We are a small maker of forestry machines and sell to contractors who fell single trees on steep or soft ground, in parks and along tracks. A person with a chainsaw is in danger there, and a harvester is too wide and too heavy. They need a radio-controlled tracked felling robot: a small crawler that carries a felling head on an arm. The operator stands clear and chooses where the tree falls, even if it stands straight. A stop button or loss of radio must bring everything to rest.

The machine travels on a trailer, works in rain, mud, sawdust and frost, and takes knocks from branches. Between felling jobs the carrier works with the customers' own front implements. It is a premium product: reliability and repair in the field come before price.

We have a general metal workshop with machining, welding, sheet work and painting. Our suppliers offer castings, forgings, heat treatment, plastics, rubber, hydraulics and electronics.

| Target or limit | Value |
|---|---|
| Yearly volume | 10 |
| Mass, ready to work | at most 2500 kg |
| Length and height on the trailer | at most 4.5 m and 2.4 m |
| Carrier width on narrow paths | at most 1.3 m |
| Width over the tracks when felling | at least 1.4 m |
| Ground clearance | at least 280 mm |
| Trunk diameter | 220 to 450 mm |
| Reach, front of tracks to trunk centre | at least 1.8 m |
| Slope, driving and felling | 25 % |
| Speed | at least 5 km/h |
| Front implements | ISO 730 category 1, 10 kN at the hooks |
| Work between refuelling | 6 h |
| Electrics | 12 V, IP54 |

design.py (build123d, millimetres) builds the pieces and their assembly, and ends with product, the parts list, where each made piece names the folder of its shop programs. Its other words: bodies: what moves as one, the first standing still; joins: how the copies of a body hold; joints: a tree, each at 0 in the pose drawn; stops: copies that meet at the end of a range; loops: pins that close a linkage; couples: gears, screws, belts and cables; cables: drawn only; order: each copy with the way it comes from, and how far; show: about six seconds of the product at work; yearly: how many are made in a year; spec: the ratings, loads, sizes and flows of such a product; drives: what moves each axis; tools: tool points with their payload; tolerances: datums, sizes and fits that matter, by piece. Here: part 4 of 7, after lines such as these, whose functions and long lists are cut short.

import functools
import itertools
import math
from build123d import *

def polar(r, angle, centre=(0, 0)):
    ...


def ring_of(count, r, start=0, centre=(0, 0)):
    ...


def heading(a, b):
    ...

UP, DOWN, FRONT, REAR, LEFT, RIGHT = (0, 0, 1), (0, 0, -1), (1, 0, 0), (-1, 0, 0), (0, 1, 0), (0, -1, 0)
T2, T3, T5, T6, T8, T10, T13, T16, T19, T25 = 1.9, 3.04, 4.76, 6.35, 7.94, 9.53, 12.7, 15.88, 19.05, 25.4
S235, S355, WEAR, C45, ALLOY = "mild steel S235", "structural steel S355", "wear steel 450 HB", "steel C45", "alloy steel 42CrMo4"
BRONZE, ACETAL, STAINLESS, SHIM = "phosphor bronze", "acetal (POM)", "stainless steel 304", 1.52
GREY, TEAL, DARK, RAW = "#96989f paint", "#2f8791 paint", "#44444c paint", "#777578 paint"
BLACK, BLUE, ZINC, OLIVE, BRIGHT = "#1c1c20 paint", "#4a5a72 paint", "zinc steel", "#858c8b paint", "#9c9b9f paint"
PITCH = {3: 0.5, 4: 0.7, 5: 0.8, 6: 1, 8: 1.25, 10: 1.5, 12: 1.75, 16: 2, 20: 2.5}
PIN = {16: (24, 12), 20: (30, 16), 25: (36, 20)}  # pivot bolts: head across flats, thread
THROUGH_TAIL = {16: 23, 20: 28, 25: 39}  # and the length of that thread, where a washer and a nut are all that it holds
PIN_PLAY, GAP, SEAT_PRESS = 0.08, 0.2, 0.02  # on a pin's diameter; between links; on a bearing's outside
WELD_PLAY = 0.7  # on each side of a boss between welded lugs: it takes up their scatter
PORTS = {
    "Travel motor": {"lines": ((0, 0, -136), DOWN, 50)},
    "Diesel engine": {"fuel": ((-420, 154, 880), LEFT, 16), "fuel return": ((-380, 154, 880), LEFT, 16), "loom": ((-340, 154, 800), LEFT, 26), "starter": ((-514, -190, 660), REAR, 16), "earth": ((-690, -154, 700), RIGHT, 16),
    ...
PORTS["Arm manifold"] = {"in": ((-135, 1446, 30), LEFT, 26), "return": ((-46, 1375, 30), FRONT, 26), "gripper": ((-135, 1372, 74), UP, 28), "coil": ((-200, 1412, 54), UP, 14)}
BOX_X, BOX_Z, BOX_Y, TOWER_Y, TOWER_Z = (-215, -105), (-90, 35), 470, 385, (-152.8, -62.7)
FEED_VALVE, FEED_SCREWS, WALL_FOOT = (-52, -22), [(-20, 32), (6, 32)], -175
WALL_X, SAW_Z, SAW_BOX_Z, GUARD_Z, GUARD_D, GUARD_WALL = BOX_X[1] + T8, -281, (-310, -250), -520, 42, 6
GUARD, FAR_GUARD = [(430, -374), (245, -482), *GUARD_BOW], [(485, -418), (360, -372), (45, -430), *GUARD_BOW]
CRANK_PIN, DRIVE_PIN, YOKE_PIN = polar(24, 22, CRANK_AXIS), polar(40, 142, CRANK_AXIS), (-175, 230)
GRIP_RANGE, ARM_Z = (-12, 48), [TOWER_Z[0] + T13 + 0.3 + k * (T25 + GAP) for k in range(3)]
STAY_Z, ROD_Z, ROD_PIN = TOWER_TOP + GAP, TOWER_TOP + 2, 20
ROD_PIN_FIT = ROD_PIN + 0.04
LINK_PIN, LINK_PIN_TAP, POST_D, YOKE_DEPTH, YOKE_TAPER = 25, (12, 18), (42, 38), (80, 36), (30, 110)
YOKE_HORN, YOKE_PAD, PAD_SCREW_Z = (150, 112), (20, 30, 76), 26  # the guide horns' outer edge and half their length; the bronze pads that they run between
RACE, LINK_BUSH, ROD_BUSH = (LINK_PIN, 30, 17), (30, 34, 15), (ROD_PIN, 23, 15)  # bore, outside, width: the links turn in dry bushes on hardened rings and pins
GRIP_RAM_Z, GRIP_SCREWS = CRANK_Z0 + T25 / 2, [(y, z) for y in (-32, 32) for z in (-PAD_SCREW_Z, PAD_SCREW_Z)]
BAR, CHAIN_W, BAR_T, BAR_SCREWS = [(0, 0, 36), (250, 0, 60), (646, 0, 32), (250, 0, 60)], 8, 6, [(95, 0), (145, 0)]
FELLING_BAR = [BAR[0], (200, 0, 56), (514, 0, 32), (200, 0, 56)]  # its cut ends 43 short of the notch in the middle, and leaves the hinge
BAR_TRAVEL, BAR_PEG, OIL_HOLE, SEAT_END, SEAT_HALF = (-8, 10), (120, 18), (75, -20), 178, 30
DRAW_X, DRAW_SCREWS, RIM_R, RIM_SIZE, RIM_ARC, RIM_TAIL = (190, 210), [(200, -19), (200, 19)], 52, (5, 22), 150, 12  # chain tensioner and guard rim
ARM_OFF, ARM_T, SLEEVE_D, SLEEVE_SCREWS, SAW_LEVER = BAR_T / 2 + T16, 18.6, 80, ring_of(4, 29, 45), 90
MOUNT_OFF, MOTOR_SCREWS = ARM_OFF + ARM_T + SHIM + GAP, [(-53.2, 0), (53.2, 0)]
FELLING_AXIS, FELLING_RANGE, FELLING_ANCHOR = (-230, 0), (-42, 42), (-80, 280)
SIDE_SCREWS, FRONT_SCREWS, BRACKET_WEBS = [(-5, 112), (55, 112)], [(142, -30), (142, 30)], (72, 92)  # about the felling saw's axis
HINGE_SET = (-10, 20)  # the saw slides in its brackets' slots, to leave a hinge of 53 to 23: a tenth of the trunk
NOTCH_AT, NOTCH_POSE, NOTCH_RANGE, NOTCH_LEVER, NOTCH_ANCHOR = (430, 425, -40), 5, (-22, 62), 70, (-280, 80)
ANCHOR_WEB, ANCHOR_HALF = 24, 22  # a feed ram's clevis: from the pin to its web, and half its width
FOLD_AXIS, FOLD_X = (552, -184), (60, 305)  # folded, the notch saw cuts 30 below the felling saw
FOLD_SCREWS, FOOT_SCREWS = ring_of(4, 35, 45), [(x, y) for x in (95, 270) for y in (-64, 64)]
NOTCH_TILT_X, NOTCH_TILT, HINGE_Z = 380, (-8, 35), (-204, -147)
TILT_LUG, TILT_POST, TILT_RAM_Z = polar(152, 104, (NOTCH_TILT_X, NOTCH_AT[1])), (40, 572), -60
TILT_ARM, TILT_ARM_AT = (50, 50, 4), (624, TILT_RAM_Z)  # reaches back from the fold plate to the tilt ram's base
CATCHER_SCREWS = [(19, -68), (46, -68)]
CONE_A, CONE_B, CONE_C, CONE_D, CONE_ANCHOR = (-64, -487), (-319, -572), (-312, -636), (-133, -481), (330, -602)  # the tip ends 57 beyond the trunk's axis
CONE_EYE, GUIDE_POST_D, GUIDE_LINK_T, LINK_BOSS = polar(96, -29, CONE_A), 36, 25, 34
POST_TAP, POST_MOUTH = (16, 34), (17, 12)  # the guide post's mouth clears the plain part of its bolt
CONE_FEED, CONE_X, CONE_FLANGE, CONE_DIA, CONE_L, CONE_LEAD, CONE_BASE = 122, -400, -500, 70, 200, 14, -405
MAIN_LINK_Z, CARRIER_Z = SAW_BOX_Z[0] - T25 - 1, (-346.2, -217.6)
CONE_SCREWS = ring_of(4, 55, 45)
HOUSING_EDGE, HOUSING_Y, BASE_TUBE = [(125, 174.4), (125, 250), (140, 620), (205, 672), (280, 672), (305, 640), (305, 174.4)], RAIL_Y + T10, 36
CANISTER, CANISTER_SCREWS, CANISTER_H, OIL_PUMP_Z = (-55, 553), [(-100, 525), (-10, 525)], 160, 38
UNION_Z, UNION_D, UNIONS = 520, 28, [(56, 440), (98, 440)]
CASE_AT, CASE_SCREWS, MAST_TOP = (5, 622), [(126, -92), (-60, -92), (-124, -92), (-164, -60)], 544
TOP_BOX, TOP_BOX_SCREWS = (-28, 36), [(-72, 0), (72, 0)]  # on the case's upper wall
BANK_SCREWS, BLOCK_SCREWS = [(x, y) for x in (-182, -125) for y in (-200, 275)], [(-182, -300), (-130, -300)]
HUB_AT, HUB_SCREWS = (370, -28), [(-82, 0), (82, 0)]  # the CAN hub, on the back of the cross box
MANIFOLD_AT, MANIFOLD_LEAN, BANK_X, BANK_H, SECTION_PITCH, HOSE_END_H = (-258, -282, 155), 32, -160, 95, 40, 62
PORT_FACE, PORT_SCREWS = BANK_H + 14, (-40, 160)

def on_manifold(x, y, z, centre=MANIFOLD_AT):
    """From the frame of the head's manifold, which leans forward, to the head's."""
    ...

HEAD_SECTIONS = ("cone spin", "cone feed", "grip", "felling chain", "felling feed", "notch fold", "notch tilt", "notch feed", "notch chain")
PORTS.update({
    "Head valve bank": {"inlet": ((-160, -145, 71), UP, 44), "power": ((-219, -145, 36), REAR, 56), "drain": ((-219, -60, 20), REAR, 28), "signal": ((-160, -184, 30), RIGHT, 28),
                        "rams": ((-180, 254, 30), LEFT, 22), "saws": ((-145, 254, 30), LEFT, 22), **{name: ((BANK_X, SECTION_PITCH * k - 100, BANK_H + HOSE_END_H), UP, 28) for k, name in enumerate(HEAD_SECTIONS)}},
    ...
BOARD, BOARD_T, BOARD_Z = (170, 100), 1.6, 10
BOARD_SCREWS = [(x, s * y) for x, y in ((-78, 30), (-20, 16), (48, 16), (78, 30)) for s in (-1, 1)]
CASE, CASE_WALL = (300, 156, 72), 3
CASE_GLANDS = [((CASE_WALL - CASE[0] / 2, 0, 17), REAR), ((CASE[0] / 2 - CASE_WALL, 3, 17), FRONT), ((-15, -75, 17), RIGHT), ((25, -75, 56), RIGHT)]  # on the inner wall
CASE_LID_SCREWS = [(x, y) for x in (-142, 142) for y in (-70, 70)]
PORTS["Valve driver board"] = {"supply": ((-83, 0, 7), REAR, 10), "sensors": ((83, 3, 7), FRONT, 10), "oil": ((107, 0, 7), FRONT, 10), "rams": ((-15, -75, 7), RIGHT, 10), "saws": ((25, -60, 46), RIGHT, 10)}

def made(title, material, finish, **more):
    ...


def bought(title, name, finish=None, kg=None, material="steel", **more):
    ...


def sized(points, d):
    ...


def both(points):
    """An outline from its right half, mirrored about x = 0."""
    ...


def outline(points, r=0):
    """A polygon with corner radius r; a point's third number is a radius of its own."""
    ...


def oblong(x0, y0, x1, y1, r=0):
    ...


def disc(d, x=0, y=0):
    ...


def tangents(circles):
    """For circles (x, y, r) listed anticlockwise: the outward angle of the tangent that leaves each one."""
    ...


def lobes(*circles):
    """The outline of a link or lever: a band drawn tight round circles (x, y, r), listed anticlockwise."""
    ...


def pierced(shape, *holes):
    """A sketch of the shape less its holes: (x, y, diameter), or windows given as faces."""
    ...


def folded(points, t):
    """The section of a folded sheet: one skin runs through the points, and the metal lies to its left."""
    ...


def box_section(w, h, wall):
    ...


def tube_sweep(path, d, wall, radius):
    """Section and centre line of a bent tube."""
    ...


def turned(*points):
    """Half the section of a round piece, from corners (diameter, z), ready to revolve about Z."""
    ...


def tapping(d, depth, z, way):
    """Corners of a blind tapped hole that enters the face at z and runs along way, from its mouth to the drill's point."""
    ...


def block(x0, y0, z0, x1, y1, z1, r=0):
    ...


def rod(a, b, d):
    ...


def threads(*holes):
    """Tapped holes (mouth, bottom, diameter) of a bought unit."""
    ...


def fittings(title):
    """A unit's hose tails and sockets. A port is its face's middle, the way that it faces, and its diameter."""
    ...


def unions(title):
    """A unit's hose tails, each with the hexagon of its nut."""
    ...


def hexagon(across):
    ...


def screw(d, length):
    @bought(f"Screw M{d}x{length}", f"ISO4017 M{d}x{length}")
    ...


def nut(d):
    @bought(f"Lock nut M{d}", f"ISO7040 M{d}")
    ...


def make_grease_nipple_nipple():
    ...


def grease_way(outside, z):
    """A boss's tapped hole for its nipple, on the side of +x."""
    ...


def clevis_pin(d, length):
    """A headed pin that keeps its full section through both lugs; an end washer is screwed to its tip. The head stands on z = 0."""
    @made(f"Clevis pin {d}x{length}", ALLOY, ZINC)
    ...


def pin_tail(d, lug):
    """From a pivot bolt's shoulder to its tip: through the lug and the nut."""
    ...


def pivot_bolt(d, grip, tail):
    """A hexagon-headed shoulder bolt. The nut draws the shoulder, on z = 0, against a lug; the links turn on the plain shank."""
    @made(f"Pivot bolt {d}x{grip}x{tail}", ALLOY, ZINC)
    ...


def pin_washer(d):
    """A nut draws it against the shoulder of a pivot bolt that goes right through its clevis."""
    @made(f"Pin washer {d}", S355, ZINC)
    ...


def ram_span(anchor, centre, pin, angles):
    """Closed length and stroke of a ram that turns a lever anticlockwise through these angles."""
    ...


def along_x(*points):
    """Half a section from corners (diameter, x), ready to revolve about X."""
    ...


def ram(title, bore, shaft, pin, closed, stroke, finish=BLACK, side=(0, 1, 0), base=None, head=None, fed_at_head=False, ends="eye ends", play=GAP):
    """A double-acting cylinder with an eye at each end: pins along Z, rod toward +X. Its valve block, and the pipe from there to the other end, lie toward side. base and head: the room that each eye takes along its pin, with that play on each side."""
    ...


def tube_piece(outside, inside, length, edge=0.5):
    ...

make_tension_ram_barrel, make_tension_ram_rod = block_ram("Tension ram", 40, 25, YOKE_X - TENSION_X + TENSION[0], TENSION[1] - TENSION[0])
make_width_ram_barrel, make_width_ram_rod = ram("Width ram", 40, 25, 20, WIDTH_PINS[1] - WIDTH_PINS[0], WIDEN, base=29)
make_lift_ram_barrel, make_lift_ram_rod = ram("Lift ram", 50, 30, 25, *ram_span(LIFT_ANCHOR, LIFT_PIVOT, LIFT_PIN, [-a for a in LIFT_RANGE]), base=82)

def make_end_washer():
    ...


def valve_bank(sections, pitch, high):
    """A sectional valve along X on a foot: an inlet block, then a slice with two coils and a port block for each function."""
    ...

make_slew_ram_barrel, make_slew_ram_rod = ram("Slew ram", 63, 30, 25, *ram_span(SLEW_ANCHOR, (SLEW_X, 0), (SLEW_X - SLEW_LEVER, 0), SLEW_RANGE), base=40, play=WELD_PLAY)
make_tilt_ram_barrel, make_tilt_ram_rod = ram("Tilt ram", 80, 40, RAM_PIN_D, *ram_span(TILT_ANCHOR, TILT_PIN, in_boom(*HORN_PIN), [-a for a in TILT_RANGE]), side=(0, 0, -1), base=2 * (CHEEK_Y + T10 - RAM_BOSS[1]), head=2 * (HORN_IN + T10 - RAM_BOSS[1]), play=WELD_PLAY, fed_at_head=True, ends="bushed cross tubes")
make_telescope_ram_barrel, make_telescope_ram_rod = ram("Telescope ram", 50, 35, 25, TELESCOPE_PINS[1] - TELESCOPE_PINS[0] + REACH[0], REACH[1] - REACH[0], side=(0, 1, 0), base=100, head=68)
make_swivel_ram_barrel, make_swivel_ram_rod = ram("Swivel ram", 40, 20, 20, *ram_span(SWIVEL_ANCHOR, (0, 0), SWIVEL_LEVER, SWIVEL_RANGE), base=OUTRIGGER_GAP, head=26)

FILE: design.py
@made("Gripper yoke", S355, RAW)
def make_gripper_yoke():
    """Deepest at the ram, where it is bent most. Its horns pass through both walls of the box, and keep it square when one side is loaded more."""
    (middle, end), (flat_y, taper_y), (edge, reach), tip = YOKE_DEPTH, YOKE_TAPER, YOKE_HORN, YOKE_PIN[1] + 20
    half = [(-16, taper_y, 8), (-reach, taper_y, 6), (-reach, edge, 3), (-16, edge, 4), (-20, tip, 10), (end - 16, tip, 10), (end - 16, edge, 4), (reach, edge, 3), (reach, taper_y, 6), (end, taper_y, 8), (middle - 16, flat_y, 30)]
    with BuildPart() as piece:
        extrude(pierced(outline([*half, *((x, -y, r) for x, y, r in half[::-1])]), *((0, s * YOKE_PIN[1], ROD_PIN) for s in (-1, 1))), T25)
        add(rod((-20, 0, T25 / 2), (middle, 0, T25 / 2), 13), mode=Mode.SUBTRACT)
    return piece.part


@made("Yoke pad", BRONZE, "bronze")
def make_yoke_pad():
    """Sawn from flat bar. It is pushed up to its horn before its screws are tightened."""
    x, y, z = (size / 2 for size in YOKE_PAD)
    with BuildPart() as piece:
        add(block(-x, -y, -z, x, y, z))
        add([rod((-x, 0, k * PAD_SCREW_Z), (x, 0, k * PAD_SCREW_Z), 14) for k in (-1, 1)], mode=Mode.SUBTRACT)
    return piece.part


@made("Yoke pin", ALLOY, "steel")
def make_yoke_pin():
    """Hardened, and pressed into the yoke from below; its head carries the drive rod."""
    d, top = ROD_PIN_FIT, T16 + 2 * GAP + T25 - 1
    with BuildPart() as piece:
        revolve(turned((0, -5), (29, -5), (30, -4.5), (30, 0), (d + 1, 0), (d, 0.5), (d, top - 1.5), (d - 1, top), (0, top)), Axis.Z)
    return piece.part


def dry_bush(bore, outside, wide):
    return tube_piece(outside, bore + 0.1, wide, 0.4)


@bought("Link bush", "wrapped plain bush 30 x 34 x 15, steel-backed bronze and PTFE, ISO 3547", "steel", 0.022)
def make_link_bush():
    with BuildPart() as piece:
        revolve(dry_bush(*LINK_BUSH), Axis.Z)
    return piece.part


@bought("Rod bush", "wrapped plain bush 20 x 23 x 15, steel-backed bronze and PTFE, ISO 3547", "steel", 0.011)
def make_rod_bush():
    with BuildPart() as piece:
        revolve(dry_bush(*ROD_BUSH), Axis.Z)
    return piece.part


@bought("Link race", "bearing inner ring IR 25 x 30 x 17, hardened and ground", "steel", 0.028)
def make_link_race():
    bore, outside, wide = RACE
    with BuildPart() as piece:
        revolve(tube_piece(outside, bore, wide, 0.3), Axis.Z)
    return piece.part


@made("Post cap", C45, ZINC)
def make_post_cap():
    """Clamps a link's race and sheds the sawdust; its screw is sunk in it."""
    with BuildPart() as piece:
        revolve(turned((13, 0), (50, 0), (52, 1), (52, 5), (46, 10), (36, 13), (28, 14), (28, T5), (13, T5)), Axis.Z)
    return piece.part


GRIP_STROKE, GRIP_OUT = GRIP_RANGE[1] - GRIP_RANGE[0], YOKE_PIN[0] - 16 + GRIP_RANGE[0] - BOX_X[0]
GRIP_RAM = f"hydraulic cylinder 40/25 x {GRIP_STROKE}, front flange, tapped rod end, 210 bar, with position sensor and pressure relief valve"


@bought("Gripper ram barrel", GRIP_RAM, BLACK, 2.4)
def make_gripper_ram_barrel():
    """Along X, behind the face of its flange."""
    with BuildPart() as piece:
        extrude(Plane.YZ * pierced(oblong(-46, -42, 46, 42, 12), *sized(GRIP_SCREWS, 13.5)), -16)
        add([rod((-1, 0, 0), (-GRIP_STROKE - 76, 0, 0), 50), *fittings("Gripper ram barrel")])
        revolve(along_x((0, 0), (25.1, 0), (25.1, -40), (40, -40), (40, -GRIP_STROKE - 64), (0, -GRIP_STROKE - 64)), Axis.X, mode=Mode.SUBTRACT)
    return piece.part


@bought("Gripper ram rod", GRIP_RAM, "chrome", 0.62, threads=threads(((GRIP_OUT, 0, 0), (GRIP_OUT - 26, 0, 0), 12)))
def make_gripper_ram_rod():
    end = -GRIP_STROKE - 64
    with BuildPart() as piece:
        revolve(along_x((0, end), (39.9, end), (39.9, end + 24), (25, end + 24), (25, GRIP_OUT), (12, GRIP_OUT), (12, GRIP_OUT - 26), (0, GRIP_OUT - 26)), Axis.X)
    return piece.part


# Saw boxes and guard, drawn for the right side
NEAR_BOX = [(-25, -428), (319, -523), (372, -485), (386, -430)]
FAR_BOX = [(-25, -428), (274, -512), (303, -488), (303, -452)]
BOX_MOUTH = [(180, -350), (-25, -330)]
BOX_EAR = [(-40, -425, 30), (CONE_D[0] - 25, CONE_D[1] + 25, 22), (CONE_D[0] - 25, CONE_D[1] - 25, 24), (CONE_A[0] + 18, CONE_A[1] - 28, 26), (20, -443, 30)]
ANCHOR_EAR = [polar(120, heading(*NEAR_BOX[1::-1]), NEAR_BOX[1]), (CONE_ANCHOR[0] - 24, CONE_ANCHOR[1] + 36, 14), (CONE_ANCHOR[0] - 28, CONE_ANCHOR[1] - 28, 24), (CONE_ANCHOR[0] + 30, CONE_ANCHOR[1] - 28, 26), (375, -487, 15)]


@made("Near box lid", S355, RAW)
def make_near_box_lid():
    with BuildPart() as piece:
        extrude(pierced(outline([*BOX_EAR, (319, -526, 15), (375, -487, 15), (389, -430, 15), (355, -400), *BOX_MOUTH]), (*CONE_A, 25), (*CONE_D, GUIDE_POST_D)), T8)
    return piece.part


@made("Near box floor", S355, RAW)
def make_near_box_floor():
    with BuildPart() as piece:
        extrude(pierced(outline([*BOX_EAR, *ANCHOR_EAR, (389, -430, 15), (355, -400), *BOX_MOUTH]), (*CONE_A, 25), (*CONE_ANCHOR, 25)), T8)
    return piece.part


@made("Anchor doubler", S355, RAW)
def make_anchor_doubler():
    """Lies on the floor's ear and against the box's wall, and takes the cone ram."""
    (x, y), corner, wall = CONE_ANCHOR, NEAR_BOX[1], heading(*NEAR_BOX[1::-1])
    with BuildPart() as piece:
        extrude(pierced(outline([polar(110, wall, corner), (x - 20, y + 40, 14), (x - 28, y - 28, 24), (x + 30, y - 28, 26), (x + 30, y + 30, 20), polar(6, wall, corner)]), (x, y, 25)), T25)
    return piece.part


@made("Near box wall", S235, RAW)
def make_near_box_wall():
    with BuildPart() as piece:
        extrude(folded(NEAR_BOX, T5), SAW_BOX_Z[1] - SAW_BOX_Z[0] - 2 * T8)
    return piece.part


@made("Far box plate", S355, RAW)
def make_far_box_plate():
    with BuildPart() as piece:
        extrude(outline([(-25, -431), (275, -515, 15), (304, -490, 15), (304, -451), (272, -451, 4), (272, -404, 4), (304, -404, 4), (304, -368, 8), *BOX_MOUTH]), T8)
    return piece.part


@made("Far box wall", S235, RAW)
def make_far_box_wall():
    with BuildPart() as piece:
        extrude(folded(FAR_BOX, T5), SAW_BOX_Z[1] - SAW_BOX_Z[0] - 2 * T8)
    return piece.part


@made("Guard tube", S355, RAW)
def make_guard_tube():
    with BuildPart() as piece:
        sweep(*tube_sweep([(*p, 0) for p in GUARD], GUARD_D, GUARD_WALL, 110))
    return piece.part


@made("Far guard tube", S355, RAW)
def make_far_guard_tube():
    with BuildPart() as piece:
        sweep(*tube_sweep([(*p, 0) for p in FAR_GUARD], GUARD_D, GUARD_WALL, 110))
    return piece.part


@made("Guard post", S355, RAW)
def make_guard_post():
    with BuildPart() as piece:
        extrude(pierced(disc(GUARD_D), (0, 0, GUARD_D - 2 * GUARD_WALL)), SAW_BOX_Z[0] - GUARD_Z - GUARD_D / 2)
    return piece.part


@made("Guard cap", S235, RAW)
def make_guard_cap():
    with BuildPart() as piece:
        extrude(disc(GUARD_D - 1), T3)
    return piece.part


# Saw unit
SAW_MOTOR = "bent-axis saw motor 10 cm3, 300 bar, 9000 rpm, shaft with two flats, with speed sensor"
SAW_BAR, SHORT_BAR = (f"harvester guide bar {length} mm, gauge 2.0, with slotted tail, oil hole and sprocket nose" for length in (680, 550))
SAW_CHAIN = "harvester saw chain, pitch 10.26, gauge 2.0, {} drive links, bevelled chisel cutters"
MOTOR_FACE = MOUNT_OFF + T13
FELLING_SCREWS = SIDE_SCREWS + FRONT_SCREWS


@bought("Saw motor", SAW_MOTOR, DARK, 5.2, "cast iron")
def make_saw_motor():
    with BuildPart() as piece:
        extrude(Pos(0, 0, MOTOR_FACE) * pierced(lobes((-53.2, 0, 14), (0, 0, 42), (53.2, 0, 14), (0, 0, 42)), *sized(MOTOR_SCREWS, 13.5)), 14)
        revolve(turned((0, MOTOR_FACE - 8), (35.9, MOTOR_FACE - 8), (35.9, MOTOR_FACE), (80, MOTOR_FACE), (80, MOTOR_FACE + 90), (68, MOTOR_FACE + 100), (0, MOTOR_FACE + 100)), Axis.Z)
        add(fittings("Saw motor"))
        revolve(turned((0, MOTOR_FACE - 8), (22.1, MOTOR_FACE - 8), (22.1, MOTOR_FACE + 20), (30.1, MOTOR_FACE + 20), (30.1, MOTOR_FACE + 30.2), (0, MOTOR_FACE + 30.2)), Axis.Z, mode=Mode.SUBTRACT)
    return piece.part


@bought("Saw shaft", SAW_MOTOR, "steel", 0.24, threads=threads(((0, 0, -4.8), (0, 0, 18), 12)))
def make_saw_shaft():
    with BuildPart() as piece:
        revolve(turned((12, -4.8), (22, -4.8), (22, MOTOR_FACE + 20.1), (30, MOTOR_FACE + 20.1), (30, MOTOR_FACE + 30.1), (0, MOTOR_FACE + 30.1), (0, 18), (12, 18)), Axis.Z)
        add([block(-12, y, -6, 12, y + 3, 5) for y in (8.5, -11.5)], mode=Mode.SUBTRACT)
    return piece.part


@bought("Saw sprocket", "rim drive sprocket, 11 teeth for 10.26 mm harvester chain, bore with two flats", "steel", 0.28)
def make_saw_sprocket():
    with BuildPart() as piece:
        extrude(pierced(disc(2 * BAR[0][2]), (disc(22.05) & oblong(-12, -8.53, 12, 8.53)).face()), 5, both=True)
    return piece.part


def bar_slots(d):
    """The bar and its seat slide on their two screws."""
    return [lobes((x - BAR_TRAVEL[1], y, d / 2), (x - BAR_TRAVEL[0], y, d / 2)) for x, y in BAR_SCREWS]


def guide_bar(circles):
    """The oil runs from its hole to the chain's groove."""
    nose = circles[2]
    with BuildPart() as piece:
        extrude(pierced(lobes(*((x, y, r - 0.1) for x, y, r in circles)), oblong(-50, -60, 55, 60), *bar_slots(13), (*BAR_PEG, 10.2)), BAR_T / 2, both=True)
        extrude(pierced(disc(2 * nose[2] + 1, nose[0]), (nose[0], 0, 20)), 1.1, both=True, mode=Mode.SUBTRACT)
        add([rod((*OIL_HOLE, -1.5), (*OIL_HOLE, BAR_T), 4), rod((*OIL_HOLE, 0), (OIL_HOLE[0], -60, 0), 2)], mode=Mode.SUBTRACT)
    return piece.part


def nose_sprocket(circles):
    x, y, r = circles[2]
    with BuildPart() as piece:
        extrude(pierced(disc(2 * r, x), (x, y, 20.1)), 1, both=True)
    return piece.part


def saw_chain(circles):
    """A cutter every other link along both runs."""
    runs = [(polar(a[2] + 6, angle, a), polar(b[2] + 6, angle, b), angle) for a, b, angle in zip(circles, [*circles[1:], circles[0]], tangents(circles))]
    cutter = outline([(-1, -9), (5, -9), (3, 6), (-1, 9)])
    with BuildPart() as piece:
        extrude(pierced(lobes(*((x, y, r + 6) for x, y, r in circles)), lobes(*circles)), 3, both=True)
        for a, b, angle in runs:
            for k in range(int(math.dist(a, b) / 41)):
                extrude(Location((*polar(20 + 41 * k, angle + 90, a), 0), (0, 0, angle)) * cutter, CHAIN_W / 2, both=True)
    return piece.part


@bought("Saw bar", SAW_BAR, "#d9a921 paint", 2.3)
def make_saw_bar():
    return guide_bar(BAR)


@bought("Nose sprocket", SAW_BAR, "steel", 0.04)
def make_nose_sprocket():
    return nose_sprocket(BAR)


@bought("Saw chain", SAW_CHAIN.format(74), "blackened steel", 0.55)
def make_saw_chain():
    return saw_chain(BAR)


@bought("Felling bar", SHORT_BAR, "#d9a921 paint", 1.8)
def make_felling_bar():
    return guide_bar(FELLING_BAR)


@bought("Felling nose sprocket", SHORT_BAR, "steel", 0.04)
def make_felling_nose_sprocket():
    return nose_sprocket(FELLING_BAR)


@bought("Felling chain", SAW_CHAIN.format(62), "blackened steel", 0.46)
def make_felling_chain():
    return saw_chain(FELLING_BAR)


@made("Saw sleeve", BRONZE, "bronze")
def make_saw_sleeve():
    low = ARM_OFF - GAP
    with BuildPart() as piece:
        revolve(turned((36, low - 6), (100, low - 6), (100, low), (SLEEVE_D - 0.08, low), (SLEEVE_D - 0.08, MOUNT_OFF - 0.6), (SLEEVE_D - 1.2, MOUNT_OFF), (36, MOUNT_OFF)), Axis.Z)
        add([rod((x, y, 0), (x, y, MOUNT_OFF), 9) for x, y in SLEEVE_SCREWS], mode=Mode.SUBTRACT)
    return piece.part


SWING_BORE = SLEEVE_D + 0.1


@made("Thrust washer", BRONZE, "bronze")
def make_thrust_washer():
    with BuildPart() as piece:
        extrude(pierced(disc(110), (0, 0, SLEEVE_D + 0.3)), SHIM)
    return piece.part


def swing_arm(lever):
    """The arm that carries the bar, with its lever at that angle from the bar. Its bore and both faces are ground."""
    pin, nose = (*polar(SAW_LEVER, lever), 22), (DRAW_X[0], 0, 36)
    edge = lobes(nose, (0, 0, 56), pin, (0, 0, 56)) if lever == 180 else lobes(nose, pin, (0, 0, 56))
    return pierced(edge, (0, 0, SWING_BORE), (*pin[:2], 20), *sized(BAR_SCREWS, 12), *sized(DRAW_SCREWS, 9))


def mount_holes(anchor):
    return [(0, 0, 36.2), *sized(SLEEVE_SCREWS, 8), *sized(MOTOR_SCREWS, 12), (*anchor, 20)]


@made("Felling swing arm", S355, RAW)
def make_felling_swing_arm():
    with BuildPart() as piece:
        extrude(swing_arm(180), ARM_T)
    return piece.part


@made("Notch swing arm", S355, RAW)
def make_notch_swing_arm():
    with BuildPart() as piece:
        extrude(swing_arm(NOTCH_LEVER), ARM_T)
    return piece.part


@made("Bar seat", S355, ZINC)
def make_bar_seat():
    """Its peg takes the bar along when the draw screw pulls it, and its drillings lead the oil into the bar."""
    (x, y), z = OIL_HOLE, T16 / 2
    with BuildPart() as piece:
        extrude(pierced(oblong(62, -SEAT_HALF, SEAT_END, SEAT_HALF, 6), *bar_slots(13.5), (*BAR_PEG, 10)), T16)
        add([rod((BAR_SCREWS[1][0], 0, z), (SEAT_END, 0, z), 8), rod((x, -SEAT_HALF, z), (x, y - 2, z), 6), rod((x, y - 3, z), (x, y + 3, z), 5), rod((x, y, 0), (x, y, z), 4)], mode=Mode.SUBTRACT)
    return piece.part


@made("Tension block", S355, ZINC)
def make_tension_block():
    with BuildPart() as piece:
        extrude(pierced(oblong(DRAW_X[0], -SEAT_HALF, DRAW_X[1], SEAT_HALF, 3), *sized(DRAW_SCREWS, 8)), T16)
        add(rod((DRAW_X[0], 0, T16 / 2), (DRAW_X[1], 0, T16 / 2), 9), mode=Mode.SUBTRACT)
    return piece.part


@bought("Oil nipple", "brass hose nipple M6 for 4 mm hose", "brass", 0.004, "brass", threads=[{"male": True, "d": 6, "pitch": PITCH[6], "from": [0, 0, -6], "to": [0, 0, 0]}])
def make_oil_nipple():
    with BuildPart() as piece:
        extrude(pierced(hexagon(8), (0, 0, 3)), 4)
        revolve(turned((3, -6), (6, -6), (6, 4), (4.4, 4), (4.4, 11), (5, 11), (4, 16), (3, 16)), Axis.Z)
    return piece.part


@made("Bar clamp", S355, ZINC)
def make_bar_clamp():
    with BuildPart() as piece:
        extrude(pierced(oblong(62, -32, SEAT_END, 32, 16), *sized(BAR_SCREWS, 13.5)), T8)
    return piece.part


@made("Chain guard", S235, BRIGHT)
def make_chain_guard():
    """Covers the sprocket; its wing carries the chain catcher."""
    (x, y), end = CATCHER_SCREWS[1], BAR_SCREWS[1][0] + 18
    with BuildPart() as piece:
        extrude(disc(2 * RIM_R + 6), T5)
        extrude(outline([(0, 30), (70, 18, 40), (end, 18, 16), (end, -18, 16), (x + 12, -18, 10), (x + 18, y - 17, 16), (4, y - 17, 16), (-20, -46)]), T5)
        extrude(Sketch([disc(28), *(disc(13.5, *p) for p in BAR_SCREWS + CATCHER_SCREWS)]), T5, mode=Mode.SUBTRACT)
    return piece.part


@made("Chain catcher", S355, ZINC)
def make_chain_catcher():
    """Stops the whip of a chain that breaks."""
    with BuildPart() as piece:
        extrude(pierced(lobes(*sized(CATCHER_SCREWS, 13)), *sized(CATCHER_SCREWS, 12)), T19)
    return piece.part


RIM_ENDS = [polar(RIM_TAIL, 180 + k * (RIM_ARC / 2 + 90), polar(RIM_R, 180 + k * RIM_ARC / 2)) for k in (-1, 1)]


@made("Guard rim", S235, RAW)
def make_guard_rim():
    """Stands round the sprocket, and catches a chain that breaks."""
    path = Wire([Edge.make_line(RIM_ENDS[0], polar(RIM_R, 180 - RIM_ARC / 2)), Edge.make_three_point_arc(*(polar(RIM_R, 180 + k * RIM_ARC / 2) for k in (-1, 0, 1))), Edge.make_line(polar(RIM_R, 180 + RIM_ARC / 2), RIM_ENDS[1])])
    with BuildPart() as piece:
        sweep(Plane(path @ 0, x_dir=UP, z_dir=path % 0) * oblong(-RIM_SIZE[1] / 2, -RIM_SIZE[0] / 2, RIM_SIZE[1] / 2, RIM_SIZE[0] / 2), path)
    return piece.part


@made("Felling mount", S355, RAW)
def make_felling_mount():
    x, y = FELLING_ANCHOR
    with BuildPart() as piece:
        extrude(pierced(outline([(-69, -22, 25), (-25, -66, 25), (40, -62, 60), (160, -46, 15), (160, 48, 15), (75, 134, 20), (0, 140, 30), (x + 26, y - 10, 40), (x + 26, y + 54, 6), (x - 26, y + 54, 6), (x - 26, y - 10, 40), (-34, 66, 30), (-69, 22, 25)]), *mount_holes(FELLING_ANCHOR), *sized(FELLING_SCREWS, 12)), T13)
    return piece.part


def hinge_slots(points):
    return Plane.XY.offset(SAW_Z + MOTOR_FACE) * Sketch([lobes(*((x + shift, y, 6.75) for shift in HINGE_SET)) for x, y in points])


@made("Saw bracket", S355, RAW)
def make_saw_bracket():
    """Hangs from the cross box; its foot takes the felling saw."""
    foot, web = SAW_Z + MOTOR_FACE, BRACKET_WEBS[0]
    with BuildPart() as piece:
        extrude(Plane.YZ.offset(-34) * folded([(web, BOX_Z[0]), (web, foot), (135, foot)], T8), 128)
        extrude(hinge_slots(SIDE_SCREWS), T8, mode=Mode.SUBTRACT)
    return piece.part


@made("Front saw bracket", S355, RAW)
def make_front_saw_bracket():
    foot, web = SAW_Z + MOTOR_FACE, BRACKET_WEBS[1]
    with BuildPart() as piece:
        extrude(Plane.XZ * folded([(web, BOX_Z[0]), (web, foot), (182, foot)], T8), 49, both=True)
        extrude(hinge_slots(FRONT_SCREWS), T8, mode=Mode.SUBTRACT)
    return piece.part


SAW_RAM_OFF = ARM_OFF - 12
CLEVIS_GAP = 2 * (MOUNT_OFF - SAW_RAM_OFF)


@made("Anchor web", S355, RAW)
def make_anchor_web():
    with BuildPart() as piece:
        extrude(oblong(-ANCHOR_HALF, MOUNT_OFF - CLEVIS_GAP, ANCHOR_HALF, MOUNT_OFF), T25)
    return piece.part


@made("Anchor lug", S355, RAW)
def make_anchor_lug():
    """With the web and the saw's mount it makes a clevis for the feed ram."""
    back = ANCHOR_WEB + T25
    with BuildPart() as piece:
        extrude(pierced(outline([(-ANCHOR_HALF, -ANCHOR_HALF, 20), (back, -ANCHOR_HALF), (back, ANCHOR_HALF), (-ANCHOR_HALF, ANCHOR_HALF, 20)]), (0, 0, 20)), T10)
    return piece.part


make_saw_ram_barrel, make_saw_ram_rod = ram("Saw ram", 32, 20, 20, *ram_span(FELLING_ANCHOR, (0, 0), (-SAW_LEVER, 0), FELLING_RANGE), base=CLEVIS_GAP, side=(0, -1, 0))
make_notch_ram_barrel, make_notch_ram_rod = ram("Notch ram", 25, 16, 16, *ram_span(TILT_POST, (NOTCH_TILT_X, NOTCH_AT[1]), TILT_LUG, NOTCH_TILT), BLUE, (0, -0.8, 0.6), base=20, head=20, play=WELD_PLAY)
make_cone_ram_barrel, make_cone_ram_rod = ram("Cone ram", 40, 25, 25, *ram_span(CONE_ANCHOR, CONE_A, CONE_EYE, (0, -CONE_FEED)), BLUE, UP, base=T25, head=24, fed_at_head=True)
CONE_RAM_Z = SAW_BOX_Z[0] + T8 + T25 + make_cone_ram_barrel.wide / 2
FOLD_DRIVE = "helical hydraulic rotary actuator 90 degrees, 500 N m at 200 bar, foot mounted, with load-holding valve and angle sensor"
FOLD_FOOT = SAW_BOX_Z[1] + T13


@bought("Fold actuator", FOLD_DRIVE, BLUE, 10.5)
def make_fold_actuator():
    """Along X."""
    foot = FOLD_FOOT - FOLD_AXIS[1]
    with BuildPart() as piece:
        revolve(along_x((0, FOLD_X[0]), (92, FOLD_X[0]), (100, FOLD_X[0] + 4), (100, FOLD_X[1] - 20), (60.1, FOLD_X[1] - 20), (60.1, FOLD_X[1] - 50), (70.1, FOLD_X[1] - 50), (70.1, FOLD_X[1] - 60.2), (0, FOLD_X[1] - 60.2)), Axis.X)
        for x in (FOOT_SCREWS[0][0], FOOT_SCREWS[2][0]):
            extrude(Pos(0, 0, foot) * pierced(oblong(x - 15, -78, x + 15, 78, 6), *sized(FOOT_SCREWS, 13.5)), 14)
            add(block(x - 15, -40, foot, x + 15, 40, -38))
        add(fittings("Fold actuator"))
    return piece.part

@bought("Fold flange", FOLD_DRIVE, "steel", 2.2, threads=threads(*(((FOLD_X[1], y, z), (FOLD_X[1] - 18, y, z), 12) for y, z in FOLD_SCREWS)))
def make_fold_flange():
    with BuildPart() as piece:
        revolve(along_x((0, FOLD_X[1] - 60.1), (70, FOLD_X[1] - 60.1), (70, FOLD_X[1] - 50.1), (60, FOLD_X[1] - 50.1), (60, FOLD_X[1] - 19.8), (96, FOLD_X[1] - 19.8), (96, FOLD_X[1]), (0, FOLD_X[1])), Axis.X)
        add([rod((FOLD_X[1], y, z), (FOLD_X[1] - 18, y, z), 12) for y, z in FOLD_SCREWS], mode=Mode.SUBTRACT)
    return piece.part


@made("Actuator shelf", S355, RAW)
def make_actuator_shelf():
    with BuildPart() as piece:
        extrude(pierced(outline([(20, TOWER_Y), (135, TOWER_Y), (225, 466, 20), (292, 466, 6), (292, FOLD_AXIS[0] + 82, 15), (70, FOLD_AXIS[0] + 82, 15)]), *((x, FOLD_AXIS[0] + y, 12) for x, y in FOOT_SCREWS)), T13)
    return piece.part


@made("Drive shield", S355, RAW)
def make_drive_shield():
    """Keeps branches out of the notch saw's fold and tilt drives."""
    with BuildPart() as piece:
        extrude(outline([(215, SAW_BOX_Z[1]), (292, SAW_BOX_Z[1]), (298, -110, 60), (352, -4, 6), (330, 14, 6), (285, -64, 20), (168, -64, 6), (176, -130, 40)]), T6)
    return piece.part


@made("Fold plate", S355, RAW)
def make_fold_plate():
    y, z, (arm_y, arm_z) = NOTCH_AT[1], sum(HINGE_Z) / 2, TILT_ARM_AT
    with BuildPart() as piece:
        extrude(pierced(outline([(y - 42, z - 42, 40), (FOLD_AXIS[0] + 50, FOLD_AXIS[1] - 62, 56), (arm_y + 32, arm_z - 60, 60), (arm_y + 32, arm_z + 30, 8), (arm_y - 30, arm_z + 30, 8), (arm_y - 34, arm_z - 50, 30), (y - 42, z + 42, 40)]), *((FOLD_AXIS[0] + y, FOLD_AXIS[1] + z, 13.5) for y, z in FOLD_SCREWS)), T13)
    return piece.part


@made("Hinge web", S355, RAW)
def make_hinge_web():
    with BuildPart() as piece:
        extrude(oblong(FOLD_X[1] + T13, HINGE_Z[0] + 3, NOTCH_TILT_X - 24, HINGE_Z[1] - 3), T25)
    return piece.part


@made("Hinge knuckle", S355, RAW)
def make_hinge_knuckle():
    with BuildPart() as piece:
        revolve(tube_piece(48, 25, HINGE_Z[1] - HINGE_Z[0]), Axis.Z)
        add(grease_way(48, (HINGE_Z[1] - HINGE_Z[0]) / 2), mode=Mode.SUBTRACT)
    return piece.part


@made("Tilt lug", S355, RAW)
def make_tilt_lug():
    x, y, face = *TILT_LUG, NOTCH_AT[1] + MOTOR_FACE
    with BuildPart() as piece:
        extrude(pierced(outline([(x + 2, face), (x + 44, face), (x + 19, y + 19, 16), (x - 21, y + 19, 16)]), (x, y, 16)), T10)
    return piece.part


@made("Notch mount", S355, RAW)
def make_notch_mount():
    x, y = NOTCH_ANCHOR
    with BuildPart() as piece:
        extrude(pierced(outline([(70, -22, 25), (70, 22, 25), (22, 66, 25), (-22, 66, 25), (-72, 34, 20), (-100, 60, 20), (-74, 182, 52), (-200, 182, 60), (-215, y + 26, 20), (x - 54, y + 26, 6), (x - 54, y - 26, 6), (x - 15, y - 26, 20), (-185, -52, 15), (-70, -56, 20), (-48, -98, 8), (8, -98, 8)]), *mount_holes(NOTCH_ANCHOR)), T13)
    return piece.part


@made("Hinge lug", S355, RAW)
def make_hinge_lug():
    """Reaches from the notch saw's mount to the tilt axis."""
    with BuildPart() as piece:
        extrude(pierced(outline([(-4, MOUNT_OFF), (-24, 14, 20), (-24, -24, 22), (24, -24, 22), (58, MOUNT_OFF)]), (0, 0, 25)), T13)
    return piece.part


@made("Tilt anchor", S355, RAW)
def make_tilt_anchor():
    x, y, face = *TILT_POST, TILT_ARM_AT[0] - TILT_ARM[0] / 2
    with BuildPart() as piece:
        extrude(pierced(outline([(x - 20, face), (x - 20, y - 19, 16), (x + 17, y - 19, 12), (x + 17, y + 20), (x + 40, face)]), (x, y, 16)), T10)
    return piece.part


@made("Tilt arm", S355, RAW)
def make_tilt_arm():
    with BuildPart() as piece:
        extrude(box_section(*TILT_ARM), FOLD_X[1] - TILT_POST[0] + 25)
    return piece.part


# Cone unit
CONE_MOTOR = "orbital motor 80 cm3 with bearing block and hollow shaft, 200 N m at 175 bar, with speed sensor"
CONE_PIN_Y, CONE_TIP = CONE_BASE - 22, 2  # the point enters the 8 mm kerf


@made("Main cone link", S355, RAW)
def make_main_cone_link():
    with BuildPart() as piece:
        extrude(pierced(lobes((*CONE_A, 32), (*CONE_B, 28), (*CONE_EYE, 28)), (*CONE_A, 25), (*CONE_B, 25), (*CONE_EYE, 25)), T25)
    return piece.part


@made("Link boss", S355, RAW)
def make_link_boss():
    with BuildPart() as piece:
        revolve(tube_piece(48, 25, LINK_BOSS), Axis.Z)
        add(grease_way(48, 17), mode=Mode.SUBTRACT)
    return piece.part


@made("Eye post", S355, RAW)
def make_eye_post():
    with BuildPart() as piece:
        revolve(tube_piece(48, 25, CONE_RAM_Z - make_cone_ram_rod.wide / 2 - MAIN_LINK_Z - T25), Axis.Z)
    return piece.part


@made("Guide post", S355, RAW)
def make_guide_post():
    """Stands on the box's floor, and comes up through its lid."""
    high, (m, depth), (wide, plain) = CARRIER_Z[1] - SAW_BOX_Z[0] - T8, POST_TAP, POST_MOUTH
    start = plain + 0.3 * (wide - m)
    with BuildPart() as piece:
        revolve(turned((0, 0), (GUIDE_POST_D - GAP, 0), (GUIDE_POST_D - GAP, high - 1), (GUIDE_POST_D - 2, high), (wide, high), (wide, high - plain), *tapping(m, depth - start, high - start, -1)), Axis.Z)
    return piece.part


def guide_link():
    length = math.dist(CONE_C, CONE_D)
    return pierced(lobes((0, 0, 30), (length, 0, 32), (length / 2, 14, 42)), (0, 0, 20), (length, 0, 20))


@made("Guide link", S355, BRIGHT)
def make_guide_link():
    """Both faces are ground, to run under the bolts' heads."""
    with BuildPart() as piece:
        extrude(guide_link(), GUIDE_LINK_T)
    return piece.part


@made("Carrier plate", S355, BRIGHT)
def make_carrier_plate():
    """Floor and roof of the cone motor's carrier."""
    (x, y), (x1, y1) = CONE_B, CONE_C
    with BuildPart() as piece:
        extrude(pierced(outline([(CONE_X - 58, CONE_FLANGE + T13), (CONE_X - 58, y - 43, 12), (x1 - 10, y1 - 26, 30), (x1 + 26, y1 - 22, 22), (x + 30, y + 12, 26), (CONE_X + 58, CONE_FLANGE + T13)]), (*CONE_B, 20.5), (*CONE_C, 16.5)), T10)
    return piece.part


@made("Carrier face", S355, BRIGHT)
def make_carrier_face():
    with BuildPart() as piece:
        extrude(pierced(oblong(CONE_X - 56, CARRIER_Z[0] + T10, CONE_X + 56, CARRIER_Z[1] - T10), (CONE_X, SAW_Z, 56.2), *((CONE_X + x, SAW_Z + z, 10) for x, z in CONE_SCREWS)), T13)
    return piece.part


@made("Carrier side", S355, BRIGHT)
def make_carrier_side():
    """Notched for the main link's end."""
    low, high, y = CARRIER_Z[0] + T10, CARRIER_Z[1] - T10, CONE_B[1]
    with BuildPart() as piece:
        extrude(outline([(y - 68, low), (y - 28, low), (y - 28, low + 30, 6), (y + 28, low + 30, 6), (y + 28, low), (CONE_FLANGE, low), (CONE_FLANGE, high), (y - 68, high)]), T6)
    return piece.part


@bought("Cone motor", CONE_MOTOR, BLACK, 5.6, "cast iron")
def make_cone_motor():
    """Along Z from the face of its flange."""
    with BuildPart() as piece:
        extrude(pierced(oblong(-50, -50, 50, 50, 10), (0, 0, 50), *sized(CONE_SCREWS, 11)), -14)
        revolve(turned((0, -130), (78, -130), (86, -124), (86, -13), (56, -13), (56, 30), (40.1, 30), (40.1, -20), (46.1, -20), (46.1, -30.2), (0, -30.2)), Axis.Z)
        add([rod((0, 0, -128), (0, 0, -134), 36), *fittings("Cone motor")])
    return piece.part


@bought("Cone shaft", CONE_MOTOR, "steel", 1.1, threads=threads(((0, -12.4, CONE_PIN_Y - CONE_FLANGE), (0, -24, CONE_PIN_Y - CONE_FLANGE), 10)))
def make_cone_shaft():
    end, pin = CONE_BASE - CONE_FLANGE, CONE_PIN_Y - CONE_FLANGE
    with BuildPart() as piece:
        revolve(turned((0, -30.1), (46, -30.1), (46, -20.1), (40, -20.1), (40, 30.2), (54, 30.2), (54, end), (27, end), (25, end - 1), (25, end - 46), (0, end - 46)), Axis.Z)
        add([rod((0, 0, pin), (0, 30, pin), 10.2), rod((0, 0, pin), (0, -24, pin), 10), rod((0, 19, pin), (0, 30, pin), 24)], mode=Mode.SUBTRACT)
    return piece.part


@bought("Felling cone", "log splitter screw cone 70 x 200, thread lead 14, hardened 48 HRC, 25 mm shank with cross hole", "steel", 2.1)
def make_felling_cone():
    """Its shoulder stands on z = 0."""
    flank = lambda z: CONE_TIP + (CONE_DIA - CONE_TIP) * (CONE_L - z) / CONE_L
    ridges = [corner for z in range(4, CONE_L, CONE_LEAD) for corner in ((flank(z), z), (max(flank(z) - 7, 0.6 * flank(z)), z + 2))]
    with BuildPart() as piece:
        revolve(turned((0, -44), (23, -44), (24.96, -43), (24.96, 0), (CONE_DIA, 0), *ridges, (CONE_TIP, CONE_L), (0, CONE_L)), Axis.Z)
        add(rod((0, -20, CONE_PIN_Y - CONE_BASE), (0, 20, CONE_PIN_Y - CONE_BASE), 10.2), mode=Mode.SUBTRACT)
    return piece.part


# Mast, housing and valves


@made("Mast", S355, RAW)
def make_mast():
    """The cross box's left end, and the left wall of the notch saw's housing."""
    x, z = CASE_AT
    edge = [(BOX_X[0], BOX_Z[0]), (WALL_X, BOX_Z[0]), (WALL_X, 10), (110, HOUSING_EDGE[0][1]), *HOUSING_EDGE[:1:-1], (134, MAST_TOP, 10), (-135, MAST_TOP, 8), (-135, 508, 15), (-20, 470, 40), (10, 300, 60), (BOX_X[0], BOX_Z[1] + 25, 20)]
    with BuildPart() as piece:
        extrude(pierced(outline(edge), oblong(45, 250, 105, 470, 28), *sized(CANISTER_SCREWS, 8), *((x - a, z + b, 6) for a, b in CASE_SCREWS)), T6)
    return piece.part


@made("Housing wall", S235, "#5c5b5e paint")
def make_housing_wall():
    with BuildPart() as piece:
        extrude(outline(HOUSING_EDGE), T3)
    return piece.part


@made("Housing back", S235, "#5c5b5e paint")
def make_housing_back():
    with BuildPart() as piece:
        extrude(folded([*HOUSING_EDGE[5:0:-1], (HOUSING_EDGE[0][0], 180)], T3), BOX_Y - HOUSING_Y - T3)
    return piece.part


@made("Housing tube", S235, RAW)
def make_housing_tube():
    with BuildPart() as piece:
        extrude(pierced(disc(BASE_TUBE), (0, 0, BASE_TUBE - 6)), 195)
    return piece.part


@made("Union bracket", S355, RAW)
def make_union_bracket():
    (x0, y), (x1, _) = UNIONS
    with BuildPart() as piece:
        extrude(pierced(outline([(x0 - 22, BOX_Y), (x0 - 22, y - 22, 8), (x1 + 22, y - 22, 8), (x1 + 22, BOX_Y)]), *sized(UNIONS, UNION_D)), T5)
    return piece.part


@bought("Bulkhead union", "weld-in bulkhead union 16S, ISO 8434-1, with two hose ends", ZINC, 0.38)
def make_bulkhead_union():
    """Welded in from z = 0 up."""
    low, high = (PORTS["Bulkhead union"][end][0][2] for end in ("low", "high"))
    with BuildPart() as piece:
        revolve(turned((12, low), (26, low), (26, -42), (UNION_D - 0.2, -42), (UNION_D - 0.2, 0), (UNION_D, 0), (UNION_D, T5), (32, T5), (32, 10), (26, 10), (26, high), (12, high)), Axis.Z)
        for z in (-36, 14):
            extrude(Pos(0, 0, z) * pierced(hexagon(24), (0, 0, 20)), 16)
    return piece.part


OILER = "chain oil tank 1 l with 12 V 2 A dosing pump and level switch"


@bought("Chain oil canister", OILER, "aluminium", 1.1, "aluminium")
def make_chain_oil_canister():
    """Upright on its bracket, with the pump's body at its side."""
    feet = [(x - CANISTER[0], z - CANISTER[1]) for x, z in CANISTER_SCREWS]
    with BuildPart() as piece:
        revolve(turned((0, -22), (40, -22), (40, 0), (96, 0), (100, 2), (100, CANISTER_H - 3), (94, CANISTER_H), (0, CANISTER_H)), Axis.Z)
        add([block(-84, -20, OIL_PUMP_Z - 24, -40, 20, OIL_PUMP_Z + 24, 3), rod((-80, 0, OIL_PUMP_Z), (-132, 0, OIL_PUMP_Z), 34), *fittings("Chain oil canister")])
        extrude(Plane.XZ.offset(-52) * pierced(outline(both([(57, -40), (57, -16), (20, -4), (20, 64)]), 5), *sized(feet, 9)), 6)
    return piece.part


@bought("Canister cap", OILER, "#b41e3c plastic", 0.02, "PP")
def make_canister_cap():
    with BuildPart() as piece:
        revolve(turned((0, 0), (24, 0), (24, 6), (34, 6), (34, 24), (30, 26), (0, 26)), Axis.Z)
        add([rod((x, y, 6), (x, y, 26), 6) for x, y in ring_of(8, 18.5)], mode=Mode.SUBTRACT)
    return piece.part


HEAD_BANK = "proportional valve bank, 12 V 1.5 A coils: 2 saw sections 96 l/min at 300 bar, and 7 sections on their own 200 bar gallery, with reducing valves for the saw feeds (90 bar) and the cone motor (175 bar)"


@bought("Head valve bank", HEAD_BANK, DARK, 34.2, "cast iron", threads=threads(*(((BANK_X, y, PORT_FACE), (BANK_X, y, BANK_H), 6) for y in PORT_SCREWS)))
def make_head_valve_bank():
    with BuildPart() as piece:
        extrude(pierced(oblong(-205, -212, -110, 288, 8), *sized(BANK_SCREWS, 9)), 6)
        add([Location((BANK_X, -170, 0), (0, 0, 90)) * s for s in valve_bank(len(HEAD_SECTIONS), SECTION_PITCH, BANK_H)] + fittings("Head valve bank")[:6])
        add([block(x - 13, y - 12, 62, x + 13, y + 12, 90) for x in (BANK_X - 80, BANK_X + 80) for (_, y, _), _, _ in map(PORTS["Head valve bank"].get, HEAD_SECTIONS)])  # the coils' plugs
        add([block(BANK_X - 10, y - 8, BANK_H - 4, BANK_X + 10, y + 8, PORT_FACE) for y in PORT_SCREWS])
        add([rod((BANK_X, y, BANK_H), (BANK_X, y, PORT_FACE), 6) for y in PORT_SCREWS], mode=Mode.SUBTRACT)
    return piece.part


@bought("Port plate", "work port plate for the 9-section valve bank, with seals and 18 hose ends", ZINC, 1.8)
def make_port_plate():
    """Two hose ends for each section."""
    rows = [PORTS["Head valve bank"][name][0][1] for name in HEAD_SECTIONS]
    ends = [Pos(x, y) for x in (-11, 11) for y in rows]
    with BuildPart() as piece:
        extrude(pierced(oblong(-23, rows[0] - 14, 23, rows[-1] + 14, 8), *((0, y, 6.6) for y in PORT_SCREWS)), 3)
        extrude(Sketch([at * Rot(0, 0, 30) * hexagon(19) for at in ends]), 14)
        add([at * Solid.revolve(turned((0, 3), (12, 3), (12, 20), (18, 20), (18, HOSE_END_H - 14), (0, HOSE_END_H - 14)), 360, Axis.Z) for at in ends])
    return piece.part


@bought("Head manifold", "aluminium manifold with 200 bar relief valve, gripper pressure reducing valve, 4 to 20 mA pressure sensor and quick couplings", "#c4c6ca paint", 2.4, "aluminium")
def make_head_manifold():
    """It leans on a stay."""
    lean, y = Pos(*MANIFOLD_AT) * Rot(0, MANIFOLD_LEAN, 0), MANIFOLD_AT[1]
    with BuildPart() as piece:
        extrude(Pos(0, 0, BOX_Z[1]) * pierced(oblong(-198, -315, -117, -256, 5), *sized(BLOCK_SCREWS, 9)), 6)
        extrude(Plane.XZ.offset(-y - 20) * outline([(-190, BOX_Z[1] + 1), (-160, BOX_Z[1] + 1), on_manifold(36, 0, 0)[::2], on_manifold(30, 0, -26)[::2]]), 8)
        add([lean * block(-40, -27, -28, 40, 27, 28, 3), *unions("Head manifold")])
        add([lean * rod((x, -28, 18), (x, -15, 18), 7) for x in (-30, 30)], mode=Mode.SUBTRACT)
    return piece.part


@bought("Cone feed valve", "pressure-compensated flow control valve, 15 l/min at 210 bar, in a steel line body", ZINC, 0.7)
def make_cone_feed_valve():
    with BuildPart() as piece:
        extrude(pierced(oblong(-30, 10, 16, 42, 6), *sized(FEED_SCREWS, 6.6)), 5)
        extrude(oblong(-34, -20, 34, 20, 3), 32)
        add(unions("Cone feed valve"))
    return piece.part


@bought("Inclinometer", "two-axis CAN inclinometer with signal lamp, 12 V 50 mA, in a junction box", "#c9cbd0 plastic", 0.45, "PC")
def make_inclinometer():
    """Stands on its foot on the driver case."""
    with BuildPart() as piece:
        extrude(pierced(oblong(-82, -14, 82, 14, 6), *sized(TOP_BOX_SCREWS, 6.6)), 4)
        add([block(-50, -36, 0, 50, 36, 27, 4), block(-58, -44, 26, 58, 44, 68, 6), *(rod((x, 0, 66), (x, 0, 76), 30) for x in (-20, 20)), *fittings("Inclinometer")])
    return piece.part


@bought("Sensor hub", "passive CAN distribution box, 14 M12 sockets with 12 V supply, 120 ohm terminator, IP67", "black plastic", 0.45, "PA6")
def make_sensor_hub():
    with BuildPart() as piece:
        extrude(pierced(oblong(-92, -16, 92, 16, 8), *sized(HUB_SCREWS, 6.6)), 6)
        add([block(-75, -28, 0, 75, 28, 28, 5), *fittings("Sensor hub")])
    return piece.part


CASE_NAME = "die-cast aluminium case 300 x 156 x 80, IP66, with gasket, wall lugs and 4 M20 cable glands"


@made("Valve driver board", "FR4", "green plastic")
def make_valve_driver_board():
    with BuildPart() as piece:
        extrude(pierced(oblong(-BOARD[0] / 2, -BOARD[1] / 2, BOARD[0] / 2, BOARD[1] / 2, 3), *sized(BOARD_SCREWS, 3.2)), BOARD_T)
    return piece.part


@bought("Driver case", CASE_NAME, "#d4d6dc paint", 1.2, "aluminium", threads=threads(*(((TOP_BOX[0] + x, CASE[1] / 2, TOP_BOX[1]), (TOP_BOX[0] + x, CASE[1] / 2 - 10, TOP_BOX[1]), 6) for x, _ in TOP_BOX_SCREWS), *(((x, y, BOARD_Z), (x, y, 3), 3) for x, y in BOARD_SCREWS), *(((x, y, CASE[2]), (x, y, CASE[2] - 14), 4) for x, y in CASE_LID_SCREWS)))
def make_driver_case():
    gland = lambda at, way, start, end, d: rod(*(tuple(Vector(*at) + Vector(*way) * k) for k in (start, end)), d)
    x, y, high, inner = CASE[0] / 2, CASE[1] / 2, CASE[2], CASE[1] / 2 - CASE_WALL
    with BuildPart() as piece:
        extrude(oblong(-x, -y, x, y, 8), high)
        add(block(CASE_WALL - x, -inner, CASE_WALL, x - CASE_WALL, inner, high, 5), mode=Mode.SUBTRACT)
        extrude(pierced(oblong(-x - 28, -y - 28, x - 10, -20, 8), oblong(-x + 1, -y + 1, x - 1, y - 1, 7), *sized(CASE_SCREWS, 6.6)), 4)
        add([rod((TOP_BOX[0] + a, y, TOP_BOX[1]), (TOP_BOX[0] + a, y - 12, TOP_BOX[1]), 14) for a, _ in TOP_BOX_SCREWS])
        add([rod((TOP_BOX[0] + a, y, TOP_BOX[1]), (TOP_BOX[0] + a, y - 10, TOP_BOX[1]), 6) for a, _ in TOP_BOX_SCREWS], mode=Mode.SUBTRACT)
        add([*(rod((a, b, 1), (a, b, BOARD_Z), 7) for a, b in BOARD_SCREWS), *(rod((a, b, 1), (a, b, high), 13) for a, b in CASE_LID_SCREWS), *(gland(*g, 1, 24, 24) for g in CASE_GLANDS)])
        add([*(rod((a, b, 3), (a, b, BOARD_Z), 3) for a, b in BOARD_SCREWS), *(rod((a, b, high - 14), (a, b, high), 4) for a, b in CASE_LID_SCREWS), *(gland(*g, -1, 25, 14) for g in CASE_GLANDS)], mode=Mode.SUBTRACT)
    return piece.part


@bought("Driver case lid", "die-cast aluminium lid 300 x 156 with gasket", "#d4d6dc paint", 0.45, "aluminium")
def make_driver_case_lid():
    x, y = CASE[0] / 2, CASE[1] / 2
    with BuildPart() as piece:
        extrude(pierced(oblong(-x, -y, x, y, 8), *sized(CASE_LID_SCREWS, 4.5)), 8)
        add(block(16 - x, 16 - y, 0, x - 16, y - 16, 5, 5), mode=Mode.SUBTRACT)
    return piece.part


# Each piece is put in its place in the order of assembly; this also records its body, its joins and its way in.
PLACES, BODIES, JOINS, ORDER = {}, {}, [], []
JOINTS, LOOPS, COUPLES, DRIVES, STOPS, CABLES = [], [], [], [], [], []
now = {"body": "chassis", "frame": Location(), "steps": [ORDER]}


def work_on(body, frame=None):
    now["body"], now["frame"] = body, now["frame"] if frame is None else frame


def point(p, frame=None):
    return [round(c, 10) for c in ((now["frame"] if frame is None else frame) * Pos(*p)).position]


def way_of(v, frame=None):
    frame = now["frame"] if frame is None else frame
    return [round(c, 13) for c in ((frame * Pos(*v)).position - frame.position).normalized()]


def level(z, x=0, y=0, turn=0):
    """A plate drawn in plan, its underside at z."""
    return Location((x, y, z), (0, 0, turn))


def upright(y, t, x=0, z=0):
    """A plate of thickness t drawn in side view, its face nearest the centre plane at y."""
    return Pos(x, y + t if y >= 0 else y, z) * Rot(90, 0, 0)


def across(x, y=0, z=0):
    """A plate drawn in front view, its rear face at x."""
    return Location(Plane((x, y, z), x_dir=(0, 1, 0), z_dir=(1, 0, 0)))


def aimed(at, z, x=None):
    return Location(Plane(at, x_dir=x, z_dir=z))


def step(names, way, travel=None, then=()):
    """way is the side that the copies come from, or a list of straight moves from their place outward; then: more moves after the travel."""
    if then:
        way = [tuple(Vector(*way).normalized() * travel), *then]
    if isinstance(way, list) and isinstance(way[0], tuple):
        return now["steps"][-1].append({"put": names, "path": [[round(c * math.hypot(*move), 4) for c in way_of(move)] for move in way]})
    now["steps"][-1].append({"put": names, **({"from": way_of(way), "travel": round(travel or 1500, 1)} if way and now["steps"][-1] else {})})


def lay(make, place, body=None, **joins):
    """Places one copy; joins are given as weld=[copies], press=[copies] and so on."""
    PLACES.setdefault(make, []).append(now["frame"] * place)
    name = f"{make.title}-{len(PLACES[make])}"
    BODIES.setdefault(body or now["body"], []).append(name)
    JOINS.extend([name, other, kind] for kind, others in joins.items() for other in others)
    return name


def put(make, place, way=UP, *weld, body=None, travel=None, **joins):
    name = lay(make, place, body, weld=weld, **joins)
    step([name], way, travel)
    return name


def put_capped(make, cap, path, place, way, *weld):
    """A tube that is bent along a flat path, with a cap welded on each end."""
    tube = put(make, place, way, *weld)
    for end, inner in (path[:2], path[:-3:-1]):
        along = Vector(*end) - Vector(*inner)
        put(cap, place * aimed((*end, 0), along), way_of(along, place), tube, travel=20)
    return tube


class group:
    """What is built on the bench first, and then fitted as one."""

    def __init__(self, name, way=UP, travel=None):
        self.name, self.way, self.travel = name, way, travel

    def __enter__(self):
        self.frame = now["frame"]
        now["steps"].append([])

    def __exit__(self, *_):
        steps, now["frame"] = now["steps"].pop(), self.frame
        first = not now["steps"][-1]
        now["steps"][-1].append({"group": self.name, "steps": steps})
        step([f"@{self.name}"], None if first else self.way, self.travel)


def screws(d, length, points, way, grip=None, body=None, then=(), nut_then=(), kind=screw):
    """Screws with their heads on the points, put in from way; with grip, a lock nut on each."""
    step([lay(kind(d, length), aimed(p, way), body) for p in points], way, length + 5, then)
    if grip:
        back = -Vector(*way)
        step([lay(nut(d), aimed(Vector(*p) + back * grip, back), body) for p in points], tuple(back), length - grip + 5, nut_then)


def pivot(d, at, way, stack, lug, body=None, then=(), nut_then=(), tail=None):
    """A pivot bolt that comes from way through links of that stack, seats on the lug's face at at, and takes a nut behind it."""
    grip, tail, back = math.ceil(stack + 0.3), tail or pin_tail(d, lug), -Vector(*way)
    step([lay(pivot_bolt(d, grip, tail), aimed(at, way), body)], way, grip + tail + 3, then)
    step([lay(nut(PIN[d][1]), aimed(Vector(*at) + back * lug, back), body)], tuple(back), tail - lug + 3, nut_then)


def end_washer(at, way, body=None):
    put(make_end_washer, aimed(at, way), way, body=body, travel=12)
    screws(12, 20, [Vector(*at) + Vector(*way) * T5], way, body=body)


def clevis(d, at, way, stack, body=None):
    """A clevis pin that comes from way, with its head over the face at at, and its end washer behind the stack. It stands in the middle of its end play."""
    length = math.ceil(stack + 0.3)
    head = Vector(*at) + Vector(*way) * (length - stack) / 2
    put(clevis_pin(d, length), aimed(head, way), way, body=body, travel=length + 3)
    end_washer(head - Vector(*way) * length, tuple(-Vector(*way)), body)


def through_bolt(d, at, way, stack, body=None, then=(), nut_then=()):
    """A pivot bolt whose plain shank fills every hole of the stack, so that its thread carries no load; its head lies over the face at at."""
    grip, tail, back = math.ceil(stack + 0.3), THROUGH_TAIL[d], -Vector(*way)
    shoulder, (washer, t) = Vector(*at) + back * (grip + stack) / 2, (make_end_washer, T5) if d == 16 else (pin_washer(d), T6)
    step([lay(pivot_bolt(d, grip, tail), aimed(shoulder, way), body)], way, grip + tail + 3, then)
    step([lay(washer, aimed(shoulder, back), body)], tuple(back), tail + 3, nut_then)
    step([lay(nut(PIN[d][1]), aimed(shoulder + back * t, back), body)], tuple(back), tail - t + 3, nut_then)


def grease(boss, outside, z, body=None, then=()):
    """The nipple of a boss that lies at that place."""
    step([lay(make_grease_nipple_nipple, boss * aimed((outside / 2, 0, z), FRONT), body)], way_of(FRONT, boss), 12, then)


def joint(name, kind, on, moves, at, axis, span=None, **more):
    JOINTS.append({"name": name, "type": kind, "on": on, "moves": moves, "at": point(at), "axis": way_of(axis), **({"range": [round(v, 2) for v in span]} if span else {}), **more})


def loop(a, b, at, axis):
    LOOPS.append({"between": [a, b], "at": point(at), "axis": way_of(axis)})


def drive(name, by, rated, peak, speed, brake=True):
    DRIVES.append({"joint": name, "by": list(by), "rated": rated, "peak": peak, "speed": speed, "brake": brake})


def copies(make):
    return [place * make() for place in PLACES[make]]
